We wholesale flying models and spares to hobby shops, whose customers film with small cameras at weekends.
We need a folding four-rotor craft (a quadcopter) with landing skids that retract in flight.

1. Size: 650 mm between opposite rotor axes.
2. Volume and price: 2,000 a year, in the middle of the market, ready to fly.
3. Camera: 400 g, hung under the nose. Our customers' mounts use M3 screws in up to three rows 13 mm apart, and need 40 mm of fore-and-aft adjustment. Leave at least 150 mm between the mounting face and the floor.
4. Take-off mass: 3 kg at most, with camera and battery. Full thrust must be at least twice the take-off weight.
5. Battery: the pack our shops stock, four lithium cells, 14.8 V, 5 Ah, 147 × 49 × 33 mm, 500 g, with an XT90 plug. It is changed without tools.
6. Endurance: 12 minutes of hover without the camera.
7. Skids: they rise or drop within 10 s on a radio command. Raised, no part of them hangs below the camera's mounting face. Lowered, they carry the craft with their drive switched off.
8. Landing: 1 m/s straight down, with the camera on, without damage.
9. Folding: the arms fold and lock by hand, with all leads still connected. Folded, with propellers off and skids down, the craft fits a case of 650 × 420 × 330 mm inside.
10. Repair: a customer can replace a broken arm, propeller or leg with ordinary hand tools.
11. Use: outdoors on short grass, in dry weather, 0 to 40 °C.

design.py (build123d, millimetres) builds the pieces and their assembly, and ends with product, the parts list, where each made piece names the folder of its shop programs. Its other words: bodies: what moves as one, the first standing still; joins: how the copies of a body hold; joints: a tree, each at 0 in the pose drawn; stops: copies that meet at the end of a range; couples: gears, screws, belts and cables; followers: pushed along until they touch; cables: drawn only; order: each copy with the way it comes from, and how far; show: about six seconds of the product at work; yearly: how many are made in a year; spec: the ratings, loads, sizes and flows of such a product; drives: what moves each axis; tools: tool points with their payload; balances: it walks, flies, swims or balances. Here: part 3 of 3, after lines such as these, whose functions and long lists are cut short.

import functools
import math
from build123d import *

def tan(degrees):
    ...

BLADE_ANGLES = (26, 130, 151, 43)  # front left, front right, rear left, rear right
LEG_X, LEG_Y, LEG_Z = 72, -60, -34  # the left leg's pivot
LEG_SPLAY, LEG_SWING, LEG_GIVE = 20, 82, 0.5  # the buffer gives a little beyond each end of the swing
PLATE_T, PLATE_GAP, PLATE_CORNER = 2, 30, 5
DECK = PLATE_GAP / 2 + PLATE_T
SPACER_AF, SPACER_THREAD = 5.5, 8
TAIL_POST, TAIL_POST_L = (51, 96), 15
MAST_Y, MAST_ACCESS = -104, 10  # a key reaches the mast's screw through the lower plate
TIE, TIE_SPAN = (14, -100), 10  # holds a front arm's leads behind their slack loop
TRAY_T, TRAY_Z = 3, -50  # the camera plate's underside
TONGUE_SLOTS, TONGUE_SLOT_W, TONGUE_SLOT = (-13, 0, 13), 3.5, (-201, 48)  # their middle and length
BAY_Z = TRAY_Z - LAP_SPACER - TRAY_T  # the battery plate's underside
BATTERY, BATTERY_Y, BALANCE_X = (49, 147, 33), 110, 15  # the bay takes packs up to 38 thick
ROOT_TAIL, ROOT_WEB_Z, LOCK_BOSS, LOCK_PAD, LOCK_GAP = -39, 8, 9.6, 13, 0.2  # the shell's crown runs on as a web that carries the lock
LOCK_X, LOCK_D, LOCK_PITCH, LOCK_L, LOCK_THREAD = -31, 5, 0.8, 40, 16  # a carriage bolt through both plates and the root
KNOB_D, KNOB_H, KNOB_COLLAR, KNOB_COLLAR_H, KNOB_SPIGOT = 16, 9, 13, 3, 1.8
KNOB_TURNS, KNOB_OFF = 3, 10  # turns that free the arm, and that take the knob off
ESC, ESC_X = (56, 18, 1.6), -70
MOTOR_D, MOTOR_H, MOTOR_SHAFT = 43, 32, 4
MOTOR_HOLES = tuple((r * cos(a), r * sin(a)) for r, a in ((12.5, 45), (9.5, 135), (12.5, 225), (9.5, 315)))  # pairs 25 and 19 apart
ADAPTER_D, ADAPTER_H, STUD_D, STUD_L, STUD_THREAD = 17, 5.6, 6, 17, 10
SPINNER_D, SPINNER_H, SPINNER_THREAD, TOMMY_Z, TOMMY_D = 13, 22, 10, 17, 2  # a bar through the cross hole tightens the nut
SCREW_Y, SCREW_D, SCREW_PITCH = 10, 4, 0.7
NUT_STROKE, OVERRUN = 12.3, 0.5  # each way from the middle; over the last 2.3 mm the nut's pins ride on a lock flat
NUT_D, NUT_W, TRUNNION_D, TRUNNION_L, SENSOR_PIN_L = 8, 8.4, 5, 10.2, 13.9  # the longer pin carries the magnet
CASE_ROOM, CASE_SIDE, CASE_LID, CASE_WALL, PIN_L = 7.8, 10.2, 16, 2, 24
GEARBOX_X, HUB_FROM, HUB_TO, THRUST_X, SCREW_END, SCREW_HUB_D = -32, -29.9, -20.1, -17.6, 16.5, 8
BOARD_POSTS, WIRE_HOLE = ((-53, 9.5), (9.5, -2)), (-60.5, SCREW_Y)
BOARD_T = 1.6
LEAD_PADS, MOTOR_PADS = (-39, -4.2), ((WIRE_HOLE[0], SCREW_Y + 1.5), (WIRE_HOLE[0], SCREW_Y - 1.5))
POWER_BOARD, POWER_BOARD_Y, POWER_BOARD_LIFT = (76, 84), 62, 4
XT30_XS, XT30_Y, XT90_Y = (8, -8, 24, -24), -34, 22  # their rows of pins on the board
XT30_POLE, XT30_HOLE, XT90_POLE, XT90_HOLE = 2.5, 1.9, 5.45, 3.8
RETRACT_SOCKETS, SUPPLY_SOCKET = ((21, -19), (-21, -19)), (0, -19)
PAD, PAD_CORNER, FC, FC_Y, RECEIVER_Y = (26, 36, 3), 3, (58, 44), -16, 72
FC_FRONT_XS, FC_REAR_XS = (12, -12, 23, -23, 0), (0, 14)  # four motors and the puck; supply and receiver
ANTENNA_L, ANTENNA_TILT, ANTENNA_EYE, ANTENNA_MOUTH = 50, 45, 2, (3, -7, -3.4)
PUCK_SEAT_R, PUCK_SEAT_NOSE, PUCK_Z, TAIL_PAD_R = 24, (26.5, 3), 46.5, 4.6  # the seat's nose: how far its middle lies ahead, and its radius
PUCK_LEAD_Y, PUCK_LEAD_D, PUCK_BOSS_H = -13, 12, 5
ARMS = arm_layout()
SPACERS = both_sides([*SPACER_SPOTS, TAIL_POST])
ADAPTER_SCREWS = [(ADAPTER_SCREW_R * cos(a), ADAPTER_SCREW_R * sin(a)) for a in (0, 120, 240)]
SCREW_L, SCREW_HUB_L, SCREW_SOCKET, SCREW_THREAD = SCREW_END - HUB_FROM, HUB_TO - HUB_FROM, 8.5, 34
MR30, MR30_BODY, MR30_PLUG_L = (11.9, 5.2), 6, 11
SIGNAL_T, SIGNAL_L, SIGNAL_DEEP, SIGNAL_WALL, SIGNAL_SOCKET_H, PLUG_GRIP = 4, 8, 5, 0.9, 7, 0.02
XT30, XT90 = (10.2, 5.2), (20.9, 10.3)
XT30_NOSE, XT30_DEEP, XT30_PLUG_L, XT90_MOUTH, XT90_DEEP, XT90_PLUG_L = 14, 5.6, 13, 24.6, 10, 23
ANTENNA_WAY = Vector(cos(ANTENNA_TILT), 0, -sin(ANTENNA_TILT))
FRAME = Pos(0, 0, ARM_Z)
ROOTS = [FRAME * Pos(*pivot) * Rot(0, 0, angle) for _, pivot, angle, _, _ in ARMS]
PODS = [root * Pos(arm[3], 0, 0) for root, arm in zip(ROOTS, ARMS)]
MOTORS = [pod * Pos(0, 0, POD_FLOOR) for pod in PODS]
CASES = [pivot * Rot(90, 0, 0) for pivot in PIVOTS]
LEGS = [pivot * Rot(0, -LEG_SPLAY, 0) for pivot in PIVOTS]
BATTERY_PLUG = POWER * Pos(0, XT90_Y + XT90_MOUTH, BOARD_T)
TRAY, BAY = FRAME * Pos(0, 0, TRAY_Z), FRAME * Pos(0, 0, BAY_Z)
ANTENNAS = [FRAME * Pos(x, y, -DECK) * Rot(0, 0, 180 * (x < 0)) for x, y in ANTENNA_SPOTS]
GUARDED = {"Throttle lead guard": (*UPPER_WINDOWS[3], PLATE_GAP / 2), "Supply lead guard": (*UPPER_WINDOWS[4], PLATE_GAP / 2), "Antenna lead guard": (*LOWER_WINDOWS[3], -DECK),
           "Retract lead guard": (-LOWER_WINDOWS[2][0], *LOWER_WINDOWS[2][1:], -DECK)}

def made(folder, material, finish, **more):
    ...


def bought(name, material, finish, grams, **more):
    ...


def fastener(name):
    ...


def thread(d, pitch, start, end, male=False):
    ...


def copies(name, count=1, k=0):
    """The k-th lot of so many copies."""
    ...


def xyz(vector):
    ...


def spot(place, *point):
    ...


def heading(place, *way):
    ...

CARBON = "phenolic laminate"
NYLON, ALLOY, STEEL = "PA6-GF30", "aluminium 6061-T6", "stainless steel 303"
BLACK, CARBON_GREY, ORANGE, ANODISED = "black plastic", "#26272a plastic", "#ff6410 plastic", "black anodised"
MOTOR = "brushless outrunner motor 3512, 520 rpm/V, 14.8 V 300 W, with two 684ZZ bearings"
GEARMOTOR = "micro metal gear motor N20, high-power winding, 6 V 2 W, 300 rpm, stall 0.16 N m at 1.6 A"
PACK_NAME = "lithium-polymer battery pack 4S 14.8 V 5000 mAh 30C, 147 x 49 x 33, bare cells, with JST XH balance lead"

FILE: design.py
STUD_M6 = thread(STUD_D, 1, (0, 0, ADAPTER_H + STUD_L), (0, 0, ADAPTER_H + STUD_L - STUD_THREAD), True)
NUT_M6 = thread(STUD_D, 1, (0, 0, 0), (0, 0, SPINNER_THREAD))  # on the left-hand adapter and nut both threads are cut left-handed

PIECES = {
    "Lower plate": made("lower_plate", CARBON, CARBON_GREY),
    "Upper plate": made("upper_plate", CARBON, CARBON_GREY),
    "Camera plate": made("camera_plate", CARBON, CARBON_GREY),
    "Battery plate": made("battery_plate", CARBON, CARBON_GREY),
    "Cross bar": made("cross_bar", CARBON, CARBON_GREY),
    "Front tray post": made("front_tray_post", ALLOY, ANODISED),
    "Rear tray post": made("rear_tray_post", ALLOY, ANODISED),
    "Front arm tube": made("front_arm_tube", CARBON, CARBON_GREY),
    "Rear arm tube": made("rear_arm_tube", CARBON, CARBON_GREY),
    "Root half": made("root_half", NYLON, BLACK),
    "Pivot post": made("pivot_post", ALLOY, "aluminium"),
    "Lock knob": made("lock_knob", ALLOY, ANODISED, threads=[thread(LOCK_D, LOCK_PITCH, (0, 0, KNOB_SPIGOT), (0, 0, -KNOB_H))]),
    "Pod top": made("pod_top", NYLON, BLACK),
    "Pod bottom": made("pod_bottom", NYLON, BLACK),
    "Tube plug": made("tube_plug", NYLON, BLACK),
    "Prop adapter": made("prop_adapter", ALLOY, "aluminium", threads=[STUD_M6]),
    "Left-hand prop adapter": made("left_hand_prop_adapter", ALLOY, "aluminium", threads=[STUD_M6]),
    "Front propeller CW": made("propeller_cw", NYLON, ORANGE),
    "Front propeller CCW": made("propeller_ccw", NYLON, ORANGE),
    "Rear propeller CW": made("propeller_cw", NYLON, BLACK),
    "Rear propeller CCW": made("propeller_ccw", NYLON, BLACK),
    "Prop washer": made("prop_washer", ALLOY, "aluminium"),
    "Spinner nut": made("spinner_nut", ALLOY, ANODISED, threads=[NUT_M6]),
    "Left-hand spinner nut": made("left_hand_spinner_nut", ALLOY, ANODISED, threads=[NUT_M6]),
    "Retract case": made("retract_case", NYLON, BLACK),
    "Retract cover": made("retract_cover", NYLON, BLACK),
    "Retract board": made("retract_board", "FR4", BLACK),
    "Lead screw": made("lead_screw", STEEL, "stainless steel", threads=[thread(SCREW_D, SCREW_PITCH, (0, 0, SCREW_L), (0, 0, SCREW_L - SCREW_THREAD), True)]),
    "Trunnion nut": made("trunnion_nut", "brass C360", "brass", threads=[thread(SCREW_D, SCREW_PITCH, (-NUT_D / 2, 0, 0), (NUT_D / 2, 0, 0))]),
    "Pivot block": made("pivot_block", "aluminium A380", "black paint"),
    "Leg tube": made("leg_tube", CARBON, CARBON_GREY),
    "Tee fitting": made("tee_fitting", NYLON, BLACK),
    "Skid tube": made("skid_tube", CARBON, CARBON_GREY),
    "Skid cap": made("skid_cap", "rubber EPDM", "black rubber"),
    "Power board": made("power_board", "FR4", "green plastic"),
    "Foam pad": made("foam_pad", "foam", "dark grey foam"),
    "Canopy": made("canopy", "PC", "black paint"),
    "Mast": made("mast", ALLOY, "aluminium"),
    "Puck base": made("puck_base", "ABS", BLACK),
    "Puck cover": made("puck_cover", "ABS", BLACK),

    **{name: fastener("ISO7380 M3x8") for name in ("Frame screw, thread lock", "Pivot screw, thread lock", "Mast screw, nylon patch")},
    **{name: fastener("ISO7380 M3x12") for name in ("Tray screw", "Power board screw")},
    **{name: fastener("TAPPING 2.2x9.5") for name in ("Root screw", "Pod screw")},
    **{name: fastener("ISO7380 M3x6") for name in ("Motor screw, thread lock", "Canopy screw, nylon patch")},  # liquid thread lock would craze the canopy
    **{name: fastener("ISO7380 M3x10") for name in ("Retract screw", "Antenna screw, thread lock")},
    "Lap screw": fastener("ISO7380 M3x20"),
    "Washer": fastener("ISO7089 M3"),
    "Leg screw": fastener("ISO7380 M2.5x22"),
    "Tee screw": fastener("ISO7380 M2.5x25"),
    "Adapter screw, thread lock": fastener("ISO4762 M2x6"),
    "Set screw, thread lock": fastener("ISO4026 M2x3"),
    "Case screw": fastener("TAPPING 2.2x16"),
    "Board screw": fastener("TAPPING 2.2x6.5"),
    "Lock nut": fastener("ISO10511 M3"),
    "Leg nut": fastener("ISO10511 M2.5"),
    "Pivot pin": {"bought": "ISO2338 4x24"},
    "Buffer pin": {"bought": "ISO2338 3x24"},
    "Magnet": {"bought": "MAGNET 3x2"},
    "Puck insert": {"bought": "INSERT M3x4"},
    "Frame spacer": bought("hexagon standoff M3 x 30, female-female, 5.5 across flats, aluminium", "aluminium", ANODISED, 1.8,
                           threads=[thread(3, 0.5, (0, 0, z), (0, 0, z + way * SPACER_THREAD)) for z, way in ((0, 1), (PLATE_GAP, -1))]),
    "Lock bolt": bought("carriage bolt M5 x 40, DIN 603, class 4.6, zinc plated, with nylon locking patch", "zinc steel", "zinc steel", 6.9,
                        threads=[thread(LOCK_D, LOCK_PITCH, (0, 0, -LOCK_L), (0, 0, LOCK_THREAD - LOCK_L), True)]),
    "Pivot washer": bought("large or penny washer ISO7093 M3, 9 x 0.8, zinc steel", "mild steel", "zinc steel", 0.35),
    "Lap spacer": bought("aluminium round spacer M3 x 8, plain, outside 6", "aluminium", ANODISED, 0.44),
    "Thumb screw": bought("knurled thumb screw M4 x 12, with collar and nylon locking patch, head 16 x 9.5", "aluminium", ANODISED, 3.1, threads=[thread(4, 0.7, (0, 0, 0), (0, 0, -12), True)]),
    "Board spacer": bought("round spacer M3 x 4, bore 3.2, outside 6, nylon", "nylon", "white plastic", 0.1),
    "Tail post, thread lock": bought("male-female hexagon standoff M3 x 15 + 6, 5.5 across flats, brass", "brass", "brass", 3.34,
                                     threads=[thread(3, 0.5, (0, 0, -0.75), (0, 0, -6), True), thread(3, 0.5, (0, 0, TAIL_POST_L), (0, 0, TAIL_POST_L - 6))]),
    "Buffer": bought("rubber sleeve, bore 3, outside 7, 15 long, NBR 80 Shore A", "rubber", "black rubber", 0.6),
    **{name: bought(f"rubber edge trim for 2 mm panels, {2 * (width + length)} long", "rubber", "black rubber", round(0.016 * (width + length), 1))
       for name, (_, _, width, length, _) in GUARDED.items()},
    "Cable tie": bought("cable tie 2.5 x 100, nylon, 80 N", "pa66", BLACK, 0.15, flexible=True),
    "Antenna mount": bought(f"aerial tube holder, {ANTENNA_TILT} degrees, with 3.2 x {ANTENNA_L} tube, nylon", "nylon", BLACK, 0.8),
    "Battery strap": bought("hook-and-loop battery strap 20 x 250", "fabric", "black fabric", 3, flexible=True),

    "Motor base": bought(MOTOR, "aluminium", ANODISED, 15, threads=[thread(3, 0.5, (x, y, 0), (x, y, 4)) for x, y in MOTOR_HOLES]),
    "Motor stator": bought(MOTOR, "steel", "steel", 33),
    "Motor winding": bought(MOTOR, "copper", "copper", 22),
    "Motor bearing outer ring": bought(MOTOR, "steel", "steel", 0.7),
    "Motor bearing inner ring": bought(MOTOR, "steel", "steel", 0.3),
    "Motor bell": bought(MOTOR, "aluminium", ANODISED, 20, threads=[thread(2, 0.4, (x, y, MOTOR_H), (x, y, MOTOR_H - 4)) for x, y in ADAPTER_SCREWS]),
    "Motor rotor magnets": bought(MOTOR, "steel", "nickel", 21),
    "Motor shaft": bought(MOTOR, "steel", "steel", 3.6),
    "Motor circlip": bought(MOTOR, "steel", "blackened steel", 0.1),
    "Retract gearmotor": bought(GEARMOTOR, "steel", "steel", 8.5),
    "Gearmotor shaft": bought(GEARMOTOR, "steel", "steel", 1.5),
    "Speed controller": bought("brushless speed controller (ESC) 30 A, 2-4S 16.8 V, opto, 56 x 18, with MR30 socket", "FR4", "blue plastic", 14),
    "Flight controller": bought("flight controller module 5 V 1.5 W, with gyroscope, accelerometer and barometer", "FR4", "blue plastic", 16),
    "Radio receiver": bought("2.4 GHz radio receiver 5 V 0.3 W, serial output, two 200 mm coaxial antennas", "plastic", BLACK, 10),
    "Satellite module": bought("GNSS receiver and compass module 5 V 0.3 W, 25 mm patch antenna", "FR4", "green plastic", 14),
    "Battery": bought(PACK_NAME, "plastic", "#30343c plastic", 500),
    "Balance plug": bought(PACK_NAME, "plastic", "white plastic", 0.5),
    "Arm socket": bought("XT30PW-F socket, 30 A, PCB", "plastic", "yellow plastic", 1.2),
    "Arm plug": bought("XT30U-M plug, 30 A", "plastic", "yellow plastic", 1),
    "Phase plug": bought("MR30-M plug, three poles, 30 A", "plastic", "yellow plastic", 1.3),
    "Battery socket": bought("XT90PW-M socket, 90 A, PCB", "plastic", "yellow plastic", 8),
    "Battery plug": bought("XT90-F plug, 90 A", "plastic", "yellow plastic", 8),
    "Retract socket": bought("JST XH socket B3B-XH-A, 3 A, PCB", "plastic", "white plastic", 0.3),
    "Supply socket": bought("JST XH socket B4B-XH-A, 3 A, PCB", "plastic", "white plastic", 0.4),
    "Signal plug": bought("JST XH plug XHP-3, 3 A", "plastic", "white plastic", 0.3),
    "Bus plug": bought("JST XH plug XHP-4, 3 A", "plastic", "white plastic", 0.4),
}

UP, DOWN, FORWARD, REARWARD = [0, 0, 1], [0, 0, -1], [0, -1, 0], [0, 1, 0]
CORNERS, SIDES = ("front left", "front right", "rear left", "rear right"), ("left", "right")
TUBES = [*copies("Front arm tube", 2), *copies("Rear arm tube", 2)]
PROPELLERS = ["Front propeller CW-1", "Front propeller CCW-1", "Rear propeller CCW-1", "Rear propeller CW-1"]
ADAPTERS = ["Left-hand prop adapter-1", *copies("Prop adapter", 2), "Left-hand prop adapter-2"]
SPINNERS = ["Left-hand spinner nut-1", *copies("Spinner nut", 2), "Left-hand spinner nut-2"]
SENSES, THRUST = (-1, 1, 1, -1), 20  # newtons a rotor at full throttle on a full pack
BODIES, JOINS, JOINTS, STOPS, COUPLES, FOLLOWERS, DRIVES, GROUPS = {"frame": []}, [], [], [], [], [], [], []


def put(what, way=None, travel=0):
    return {"put": what if isinstance(what, list) else [what], **({"from": way, "travel": travel} if way else {})}


for k, (corner, (side, _, _, _, fold), root, pod) in enumerate(zip(CORNERS, ARMS, ROOTS, PODS)):
    arm, fold_joint, lock, rotor, n = f"{corner} arm", f"{corner} fold", f"{corner} lock", f"{corner} rotor", k + 1
    (lower, upper), bolt, knob, out = copies("Root half", 2, k), f"Lock bolt-{n}", f"Lock knob-{n}", heading(root, 1, 0, 0)
    fixed = [f"Motor base-{n}", f"Motor stator-{n}", f"Motor winding-{n}", *copies("Motor bearing outer ring", 2, k)]
    turning = [f"Motor bell-{n}", f"Motor rotor magnets-{n}", f"Motor shaft-{n}", f"Motor circlip-{n}", *copies("Motor bearing inner ring", 2, k)]
    BODIES[arm] = [TUBES[k], lower, upper, *copies("Root screw", 4, k), bolt, f"Pod top-{n}", f"Pod bottom-{n}", *copies("Pod screw", 7, k), f"Tube plug-{n}",
                   f"Speed controller-{n}", f"Phase plug-{n}", *fixed, *copies("Washer", 4, k), *copies("Motor screw, thread lock", 4, k)]
    BODIES[f"{corner} knob"] = [knob]
    BODIES[f"{corner} propeller"] = [*turning, ADAPTERS[k], *copies("Adapter screw, thread lock", 3, k), PROPELLERS[k], f"Prop washer-{n}", SPINNERS[k]]
    JOINS += [[half, TUBES[k], "clamp"] for half in (lower, upper, f"Pod top-{n}", f"Pod bottom-{n}")]
    JOINS += [[f"Speed controller-{n}", f"Tube plug-{n}", "glue"], [f"Phase plug-{n}", f"Speed controller-{n}", "press"], [bolt, upper, "press"]]
    JOINTS += [{"name": fold_joint, "type": "hinge", "on": "frame", "moves": arm, "at": xyz(root.position), "axis": [0, 0, side], "range": [0, fold],
                "after": {lock: 360 * KNOB_TURNS}, "holds_by": [knob, "Lower plate-1"]},
               {"name": lock, "type": "screw", "on": arm, "moves": f"{corner} knob", "at": spot(root, LOCK_X, 0, -DECK), "axis": DOWN, "pitch": LOCK_PITCH,
                "range": [0, 360 * KNOB_OFF], "comes_out": True},
               {"name": rotor, "type": "hinge", "on": arm, "moves": f"{corner} propeller", "at": xyz(MOTORS[k].position), "axis": [0, 0, SENSES[k]]}]
    STOPS += [{"joint": fold_joint, "at": at, "between": [bolt, "Upper plate-1"]} for at in (0, fold)]
    STOPS += [{"joint": lock, "at": 0, "between": [knob, "Lower plate-1"]}]
    DRIVES += [{"joint": rotor, "by": [f"Motor stator-{n}", f"Motor rotor magnets-{n}"], "rated": 0.2, "peak": 0.35, "speed": 7000 * 6}]
    GROUPS += [{"group": f"{corner} motor", "steps": [put(f"Pod top-{n}"), put(fixed + turning, UP, 20), put(copies("Washer", 4, k), DOWN, 10),
                                                      put(copies("Motor screw, thread lock", 4, k), DOWN, 10)]},
               {"group": f"{corner} controller", "steps": [put(f"Tube plug-{n}"), put(f"Speed controller-{n}", out, 66)]},
               {"group": arm, "steps": [put(TUBES[k]), put(f"@{corner} controller", out, 66), put(f"Pod bottom-{n}", DOWN, 20), put(f"Phase plug-{n}", out, 12),
                                        put(f"@{corner} motor", UP, 20), put(copies("Pod screw", 7, k), UP, 25), put(lower, DOWN, 20), put(upper, UP, 22),
                                        put(copies("Root screw", 2, 2 * k), DOWN, 22), put(copies("Root screw", 2, 2 * k + 1), UP, 22)]}]

for k, (name, side, case, leg) in enumerate(zip(SIDES, (1, -1), CASES, LEGS)):
    swing, nut, screw, n = f"{name} retract", f"{name} nut stroke", f"{name} screw turn", k + 1
    pivot, trunnion = f"Pivot block-{n}", f"Trunnion nut-{n}"
    outward, cover_side, case_side = heading(case, 1, 0, 0), heading(case, 0, 0, 1), heading(case, 0, 0, -1)
    BODIES[f"{name} leg"] = [pivot, f"Pivot pin-{n}", f"Leg tube-{n}", f"Tee fitting-{n}", f"Leg screw-{n}", f"Tee screw-{n}", *copies("Leg nut", 2, k), f"Skid tube-{n}", *copies("Skid cap", 2, k)]
    BODIES[f"{name} nut"] = [trunnion, f"Magnet-{n}"]
    BODIES[f"{name} lead screw"] = [f"Gearmotor shaft-{n}", f"Lead screw-{n}", f"Set screw, thread lock-{n}"]
    JOINS += [[f"Pivot pin-{n}", pivot, "press"], [f"Skid tube-{n}", f"Tee fitting-{n}", "glue"], *([cap, f"Skid tube-{n}", "press"] for cap in copies("Skid cap", 2, k)),
              [f"Magnet-{n}", trunnion, "glue"], [f"Buffer-{n}", f"Buffer pin-{n}", "press"]]
    JOINTS += [{"name": swing, "type": "hinge", "on": "frame", "moves": f"{name} leg", "at": xyz(case.position), "axis": [0, -side, 0], "range": [-LEG_GIVE, LEG_SWING + LEG_GIVE], "lifted": True},
               {"name": nut, "type": "slide", "on": "frame", "moves": f"{name} nut", "at": spot(case, NUT_STROKE, SCREW_Y, 0), "axis": [-side, 0, 0],
                "range": [-OVERRUN, 2 * NUT_STROKE + OVERRUN], "lifted": True},
               {"name": screw, "type": "hinge", "on": "frame", "moves": f"{name} lead screw", "at": spot(case, GEARBOX_X, SCREW_Y, 0), "axis": outward}]
    STOPS += [{"joint": swing, "at": at, "between": [pivot, f"Buffer-{n}"]} for at in (-LEG_GIVE, LEG_SWING + LEG_GIVE)]
    STOPS += [{"joint": nut, "at": at, "between": [trunnion, f"Retract case-{n}"]} for at in (-OVERRUN, 2 * NUT_STROKE + OVERRUN)]
    FOLLOWERS += [{"joint": swing, "between": [pivot, trunnion], "pushed": True}]
    COUPLES += [{"follows": screw, "drive": nut, "ratio": 360 / SCREW_PITCH, "between": [f"Lead screw-{n}", trunnion]}]
    DRIVES += [{"joint": nut, "by": [f"Retract gearmotor-{n}", f"Gearmotor shaft-{n}"], "rated": 20, "peak": 80, "speed": 3.5}]  # 0.2 and 0.8 N m on the leg; 35 turns of the screw in 7 s
    GROUPS += [{"group": f"{name} trunnion", "steps": [put(trunnion), put(f"Magnet-{n}", case_side, 4)]},
               {"group": f"{name} drive", "steps": [put([f"Retract gearmotor-{n}", f"Gearmotor shaft-{n}"]), put(f"Lead screw-{n}", outward, 12), put(f"Set screw, thread lock-{n}", UP, 6),
                                                   put(f"@{name} trunnion", outward, 10)]},
               {"group": f"{name} buffer", "steps": [put(f"Buffer pin-{n}"), put(f"Buffer-{n}", cover_side, 22)]},
               {"group": f"{name} skid", "steps": [put(f"Tee fitting-{n}"), put(f"Skid tube-{n}", REARWARD, 170), put(f"Skid cap-{2 * n - 1}", FORWARD, 30),
                                                  put(f"Skid cap-{2 * n}", REARWARD, 30)]},
               {"group": f"{name} gear", "steps": [put(pivot), put(f"Pivot pin-{n}", cover_side, 25), put(f"@{name} drive", UP, 20), put(f"Retract case-{n}", case_side, 20),
                                                  put(f"@{name} buffer", cover_side, 25), put(f"Retract cover-{n}", cover_side, 20), put(copies("Case screw", 3, k), cover_side, 20),
                                                  put(f"Retract board-{n}", case_side, 15),
                                                  put(copies("Board screw", 2, k), case_side, 10), put(f"Leg tube-{n}", heading(leg, 0, 0, -1), 30),
                                                  put(f"@{name} skid", heading(leg, 0, 0, -1), 25), put([f"Leg screw-{n}", f"Tee screw-{n}"], heading(leg, 1, 0, 0), 28),
                                                  put(copies("Leg nut", 2, k), heading(leg, -1, 0, 0), 10)]}]

# A plug holds by its contacts' springs, not by a press fit, and comes on its lead with the unit at the other end
SOCKETS = [*copies("Arm socket", 4), "Battery socket-1", *copies("Retract socket", 2), "Supply socket-1"]
JOINS += [[socket, "Power board-1", "solder"] for socket in SOCKETS]
JOINS += [[plug, socket, "press"] for plug, socket in zip([*copies("Arm plug", 4), "Battery plug-1", *copies("Signal plug", 2, 3), "Bus plug-3"], SOCKETS)]
JOINS += [[plug, "Flight controller-1", "press"] for plug in (*copies("Signal plug", 5), *copies("Bus plug", 2))]
JOINS += [["Signal plug-6", "Radio receiver-1", "press"], ["Puck insert-1", "Puck base-1", "press"],  # the insert is melted in
          ["Satellite module-1", "Puck base-1", "glue"], ["Puck cover-1", "Puck base-1", "glue"],
          *([pad, part, "glue"] for pad, unit in zip(copies("Foam pad", 2), ("Flight controller-1", "Radio receiver-1")) for part in (unit, "Upper plate-1")),
          *([tie, "Lower plate-1", "tie"] for tie in copies("Cable tie", 2)),
          *([strap, part, "tie"] for strap in copies("Battery strap", 2) for part in ("Battery-1", "Battery plate-1"))]  # closed by hook and loop

LOWER_SCREWS, UPPER_SCREWS, POST_SCREWS = (copies("Frame screw, thread lock", 14)[a:b] for a, b in ((0, 5), (5, 10), (10, 14)))

BAR_NUTS, LAP_NUTS, RETRACT_NUTS, BOARD_NUTS = (copies("Lock nut", 20)[a:b] for a, b in ((0, 4), (4, 8), (8, 16), (16, 20)))
GUARDS = [f"{name}-1" for name in GUARDED]
ORDER = [
    *GROUPS,
    {"group": "power", "steps": [put("Power board-1"), put(SOCKETS, UP, 12)]},
    {"group": "top deck", "steps": [put("Upper plate-1"), put(GUARDS[:2], UP, 8)]},
    {"group": "nose tray", "steps": [put("Camera plate-1"), put("Cross bar-1", DOWN, 10), put(copies("Tray screw", 2), UP, 15), put(BAR_NUTS[:2], DOWN, 10)]},
    {"group": "tray", "steps": [put("Battery plate-1"), put("Cross bar-2", DOWN, 10), put(copies("Tray screw", 2, 1), UP, 15), put(BAR_NUTS[2:], DOWN, 10),
                                put(copies("Lap spacer", 4), UP, 10), put("@nose tray", UP, 15), put(copies("Lap screw", 4), UP, 22), put(LAP_NUTS, DOWN, 10)]},
    {"group": "puck", "steps": [put("Puck base-1"), put("Puck insert-1", UP, 8), put("Satellite module-1", UP, 10), put("Puck cover-1", UP, 12)]},
    {"group": "hood", "steps": [put("Canopy-1"), put("@puck", UP, 10), put("Mast-1", DOWN, 12)]},
    put("Lower plate-1"), put(GUARDS[2:], UP, 8), put(copies("Frame spacer", len(SPACERS)), UP, 10), put(LOWER_SCREWS, DOWN, 12),
    put([*copies("Front tray post", 2), *copies("Rear tray post", 2)], DOWN, 10), put(POST_SCREWS, UP, 12),
    put(copies("Board spacer", 4), UP, 10), put("@power", UP, 40), put(copies("Power board screw", 4), DOWN, 15), put(BOARD_NUTS, UP, 10),
    *(put(f"@{name} gear", DOWN, 30) for name in SIDES), put(copies("Retract screw", 8), DOWN, 30), put(RETRACT_NUTS, UP, 10),
    *(put(f"@{corner} arm", UP, 60) for corner in CORNERS),
    put(copies("Arm plug", 4), FORWARD, 8), put([*copies("Signal plug", 2, 3), "Bus plug-3"], UP, 10), {"put": copies("Cable tie", 2), "in_place": "tied"},
    put("@top deck", UP, 15), put(UPPER_SCREWS, UP, 12), put(copies("Tail post, thread lock", 2), UP, 10),
    put(copies("Pivot post", 4), UP, 36), put(copies("Pivot washer", 4), DOWN, 50), put(copies("Pivot screw, thread lock", 4), DOWN, 55),
    put(copies("Pivot washer", 4, 1), UP, 5), put(copies("Pivot screw, thread lock", 4, 1), UP, 10), put(copies("Lock bolt", 4), UP, 42), put(copies("Lock knob", 4), DOWN, 12),
    put(copies("Antenna mount", 2), DOWN, 10), put(copies("Antenna screw, thread lock", 2), DOWN, 12),
    put(copies("Foam pad", 2), UP, 10), put(["Flight controller-1", "Radio receiver-1"], UP, 15),
    put([*copies("Signal plug", 4), "Signal plug-6", "Bus plug-1"], FORWARD, 8), put(["Signal plug-5", "Bus plug-2"], REARWARD, 8),
    put("@tray", DOWN, 20), put(copies("Thumb screw", 4), DOWN, 15),
    put("@hood", UP, 80), put("Mast screw, nylon patch-1", DOWN, 70), put(copies("Washer", 2, 8), UP, 5), put(copies("Canopy screw, nylon patch", 2), UP, 12),
    put(ADAPTERS, UP, 10), put(copies("Adapter screw, thread lock", 12), UP, 22), put(PROPELLERS, UP, 25), put(copies("Prop washer", 4), UP, 15),
    put(SPINNERS, UP, 15),
    put(["Battery-1", "Balance plug-1"], REARWARD, 165), {"put": copies("Battery strap", 2), "in_place": "tied"}, put("Battery plug-1", REARWARD, 25),
]


def cable(d, colour, *corners):
    """Straight runs from corner to corner, (body, point) each, with bends of BEND diameters' radius."""
    points = [Vector(*point) for _, point in corners]
    ways = [(b - a).normalized() for a, b in zip(points, points[1:])]
    through = [(corners[0][0], points[0], ways[0])]
    for (body, _), p, u, v in zip(corners[1:], points[1:], ways, ways[1:]):
        reach = BEND * d * tan(u.get_angle(v) / 2)
        through += [(body, p - u * reach, u), (body, p + v * reach, v)]
    through += [(corners[-1][0], points[-1], ways[-1])]
    return {"d": d, "finish": f"{colour} rubber", "through": [[body, xyz(p), xyz(way)] for body, p, way in through]}


def on(body, place, *points):
    return [(body, spot(place, *point)) for point in points]


def inside(*points):
    return on("frame", FRAME, *points)


def arm_cables(k):
    side, arm, root, pod, front = ARMS[k][0], f"{CORNERS[k]} arm", ROOTS[k], PODS[k], k < 2
    tail, head, head_z = ESC_X - ESC[0] / 2, ESC_X + ESC[0] / 2 + MR30_PLUG_L, (ESC[2] + MR30[1]) / 2
    plug_y, plug_z = POWER_BOARD_Y + XT30_Y + XT30_DEEP - XT30_NOSE - XT30_PLUG_L, BOARD_TOP + XT30[1] / 2

    def way_in(d, y, z, tie_x, x):
        """Down the tube, past the pivot and the lock, through a slack loop for the fold and, in front, under the tie."""
        low = d / 2 - PLATE_GAP / 2
        loop = ([(side * 16, -152, z), (side * 50, -152, z), (side * 50, -131, z), (tie_x, -131, z), (tie_x, TIE[1] - 7, low), (tie_x, TIE[1] + 7, low)] if front
                else [(side * 48, -52, z), (x, -52, z)])
        return [*on(arm, pod, (tail, side * y, 0), (tail - 10, side * y, 0)), *on(arm, root, (40, side * LEAD_Y, z), (ROOT_TAIL if front else ROOT_TAIL - 5, side * LEAD_Y, z)), *inside(*loop)]

    cables = [cable(3, colour, *on(arm, pod, (head, y, head_z), (head + 2, y, head_z), (-23, y, 5.3), (-17.2, y, 5.3), (-13.6, y, 8.8)))
              for colour, y in (("red", 3), ("yellow", 0), ("black", -3))]
    for colour, y, z, way in (("red", 5, 0.4, -1), ("black", -5, -2.8, 1)):
        x = XT30_XS[k] + way * XT30_POLE
        cables += [cable(3, colour, *way_in(3, y, z, side * (TIE[0] - 1) + way * 1.5, x), *inside((x, -70 if front else -20, plug_z), (x, plug_y, plug_z)))]
    x = FC_FRONT_XS[k]
    rise = ((x, -76, 3.4), (x, -58, FC_PLUG_Z)) if front else ((side * 40, -66, 3.4), (x, -66, 3.4), (x, -66, FC_PLUG_Z))
    return [*cables, cable(2, "white", *way_in(2, 0, 3.4, side * (TIE[0] + 3), side * 44), *inside(*rise, (x, FC_FRONT, FC_PLUG_Z)))]


def antenna_cable(side, mount):
    mouth_x, y, z = ANTENNA_MOUTH
    top, under, tip = FC_PLUG_Z + 3, z + 0.8, Vector(ANTENNA_MOUTH) + ANTENNA_WAY * (ANTENNA_L - 2)
    return cable(1.1, "grey", *inside((side * 9, RECEIVER_Y - PAD[1] / 2, top), (side * 9, 22, top), (side * 9, 22, 3), (side * 16, 0, 3), (side * 16, 0, under - DECK)),
                 *on("frame", mount, (-12, y, under), (mouth_x - 0.8 / tan(ANTENNA_TILT), y, under), tuple(tip)))


def retract_cables(k):
    case, side, top = CASES[k], (1, -1)[k], BOARD_TOP + SIGNAL_SOCKET_H - SIGNAL_DEEP + SIGNAL_L
    (x, y), face, terminal, window = RETRACT_SOCKETS[k], -CASE_LID - BOARD_T, GEARBOX_X - 27, ((21, -12), (-35, -103))[k]
    lead = cable(2.5, "black", *on("frame", case, (*LEAD_PADS, face), (*LEAD_PADS, face - 10)),
                 *inside((*window, LEG_Z + LEAD_PADS[1]), (*window, 10), (x, 10, 10), (x, POWER_BOARD_Y + y, 10), (x, POWER_BOARD_Y + y, top)))
    wires = [cable(1, colour, *on("frame", case, (terminal, SCREW_Y + y, z), (WIRE_HOLE[0], SCREW_Y + y, z - 4), (WIRE_HOLE[0], SCREW_Y + y, -12), (*pad, -CASE_LID)))
             for colour, y, z, pad in zip(("red", "black"), (0.7, -0.7), (-4, 4), MOTOR_PADS)]
    return [lead, *wires]


BEND, LEAD_Y = 3.1, 6.9
BOARD_TOP = POWER_BOARD_LIFT + BOARD_T - PLATE_GAP / 2
PLUG_PROUD, FC_PLUG_Z = SIGNAL_L - SIGNAL_DEEP, DECK + PAD[2] + BOARD_T + SIGNAL_T / 2 + SIGNAL_WALL
FC_FRONT, FC_REAR = FC_Y - FC[1] / 2 - PLUG_PROUD, FC_Y + FC[1] / 2 + PLUG_PROUD
SUPPLY_Y, BATTERY_END, RECEIVER_FRONT = POWER_BOARD_Y + SUPPLY_SOCKET[1], BATTERY_Y + BATTERY[1] / 2, RECEIVER_Y - PAD[1] / 2 - 5 - PLUG_PROUD
PACK_TOP = BAY_Z + TRAY_T + BATTERY[2]

# Rail 14.8 V, 80 A at full throttle on a full pack: battery, two 12 AWG leads, XT90 plug, power board. Pulling that plug cuts every drive; the radio disarms them.
#   Nothing breaks the rotors' supply in flight: the flight controller watches the pack's voltage, and the charger its cells, through the balance lead. Each converter has a 3 A fuse.
#   Each rotor, 20 A and 300 W at 16.8 V: XT30 plug, two 16 AWG leads, speed controller (30 A) in the arm, MR30 plug, three 16 AWG phase leads, motor.
#   A white lead brings the throttle from the flight controller.
# Rail 6 V, 3 A: converter on the power board, three-core lead (6 V, ground, command), bridge on each retract board, two wires, gearmotor (0.3 A running, 1.35 A at a start or stall).
#   The board's processor stops the motor at a Hall sensor, or when its shunt has shown 0.8 A for 50 ms; a 0.5 A resettable fuse backs it up. Its program is left out
# Rail 5 V, 3 A: converter on the power board, four-core lead (5 V, ground, battery voltage, leg command), flight controller.
#   That feeds the receiver (5 V, ground, serial) and the satellite module (5 V, ground, CAN pair).
# A bead of silicone relieves each soldered end; it isn't drawn
CABLES = [
    *(lead for k in range(4) for lead in arm_cables(k)),
    *(lead for k in range(2) for lead in retract_cables(k)),
    *(cable(4.5, colour, *on("frame", BATTERY_PLUG, (x, XT90_PLUG_L - XT90_DEEP, XT90[1] / 2)),
            *inside((x, BATTERY_END + 15, BOARD_TOP + XT90[1] / 2), (x, BATTERY_END + 15, PACK_TOP - 12), (x, BATTERY_END, PACK_TOP - 12))) for colour, x in (("red", XT90_POLE), ("black", -XT90_POLE))),
    cable(2.8, "white", *inside(*((BALANCE_X, BATTERY_END + y, PACK_TOP + z) for y, z in ((0, -17), (10, -17), (10, SIGNAL_T / 2), (-2, SIGNAL_T / 2))))),
    *(antenna_cable(side, mount) for side, mount in zip((1, -1), ANTENNAS)),
    cable(2.5, "black", *inside((0, SUPPLY_Y, BOARD_TOP + SIGNAL_SOCKET_H + PLUG_PROUD), (0, SUPPLY_Y, 5), (0, 22, FC_PLUG_Z), (0, FC_REAR, FC_PLUG_Z))),
    *(cable(1.3, colour, *inside((FC_REAR_XS[1] + x, FC_REAR, FC_PLUG_Z), (FC_REAR_XS[1] + x, 26, FC_PLUG_Z), (x, 40, FC_PLUG_Z - 0.6), (x, RECEIVER_FRONT, FC_PLUG_Z - 0.6)))
      for colour, x in (("white", -2.5), ("red", 0), ("black", 2.5))),
    cable(2.5, "black", *inside((0, FC_FRONT, FC_PLUG_Z), (0, -62, FC_PLUG_Z), (26, -88, 28), (26, -168, 28), (-26, -168, 28), (-26, MAST_Y + PUCK_LEAD_Y, 28),
                                (0, MAST_Y + PUCK_LEAD_Y, 28), (0, MAST_Y + PUCK_LEAD_Y, PUCK_Z + PUCK_BOSS_H))),  # its loop lets the canopy lie beside the frame
]


def spin(turns):
    """So many turns, and on until the blades lie along their arms."""
    return {f"{corner} rotor": 360 * turns + sense * (arm[2] - blade) % 180 for corner, sense, arm, blade in zip(CORNERS, SENSES, ARMS, BLADE_ANGLES)}


def legs(stroke):
    return {f"{name} nut stroke": stroke for name in SIDES}


def locks(turns):
    return {f"{corner} lock": 360 * turns for corner in CORNERS}


product = {
    "name": "650 mm folding quadcopter with retractable skids",
    "yearly": 2000,
    "balances": True,
    "pieces": PIECES,
    "bodies": BODIES,
    "joins": JOINS,
    "joints": JOINTS,
    "stops": STOPS,
    "couples": COUPLES,
    "followers": FOLLOWERS,
    "drives": DRIVES,
    "tools": [{"on": "Camera plate-1", "at": spot(TRAY, 0, TONGUE_SLOT[0], 0), "payload_kg": 0.4}],
    "cables": CABLES,
    "order": ORDER,
    "show": [{"move": spin(2), "seconds": 1},
             {"move": {**spin(6), **legs(2 * NUT_STROKE)}, "seconds": 1.6, "steady": True},
             {"move": {**spin(10), **legs(0)}, "seconds": 1.6, "steady": True},
             {"move": spin(11), "seconds": 0.6},
             {"move": locks(KNOB_TURNS), "seconds": 0.4},
             {"move": {f"{corner} fold": arm[4] for corner, arm in zip(CORNERS, ARMS)}, "seconds": 1.2},
             {"move": locks(0), "seconds": 0.4}],
    "spec": {"grams": 2200, "volts": 14.8, "watts": 270, "run_hours": 0.2,
             "loads": [{"on": f"Pod top-{k + 1}", "newtons": THRUST, "way": UP, "at": xyz(MOTORS[k].position)} for k in (0, 2)]},
}
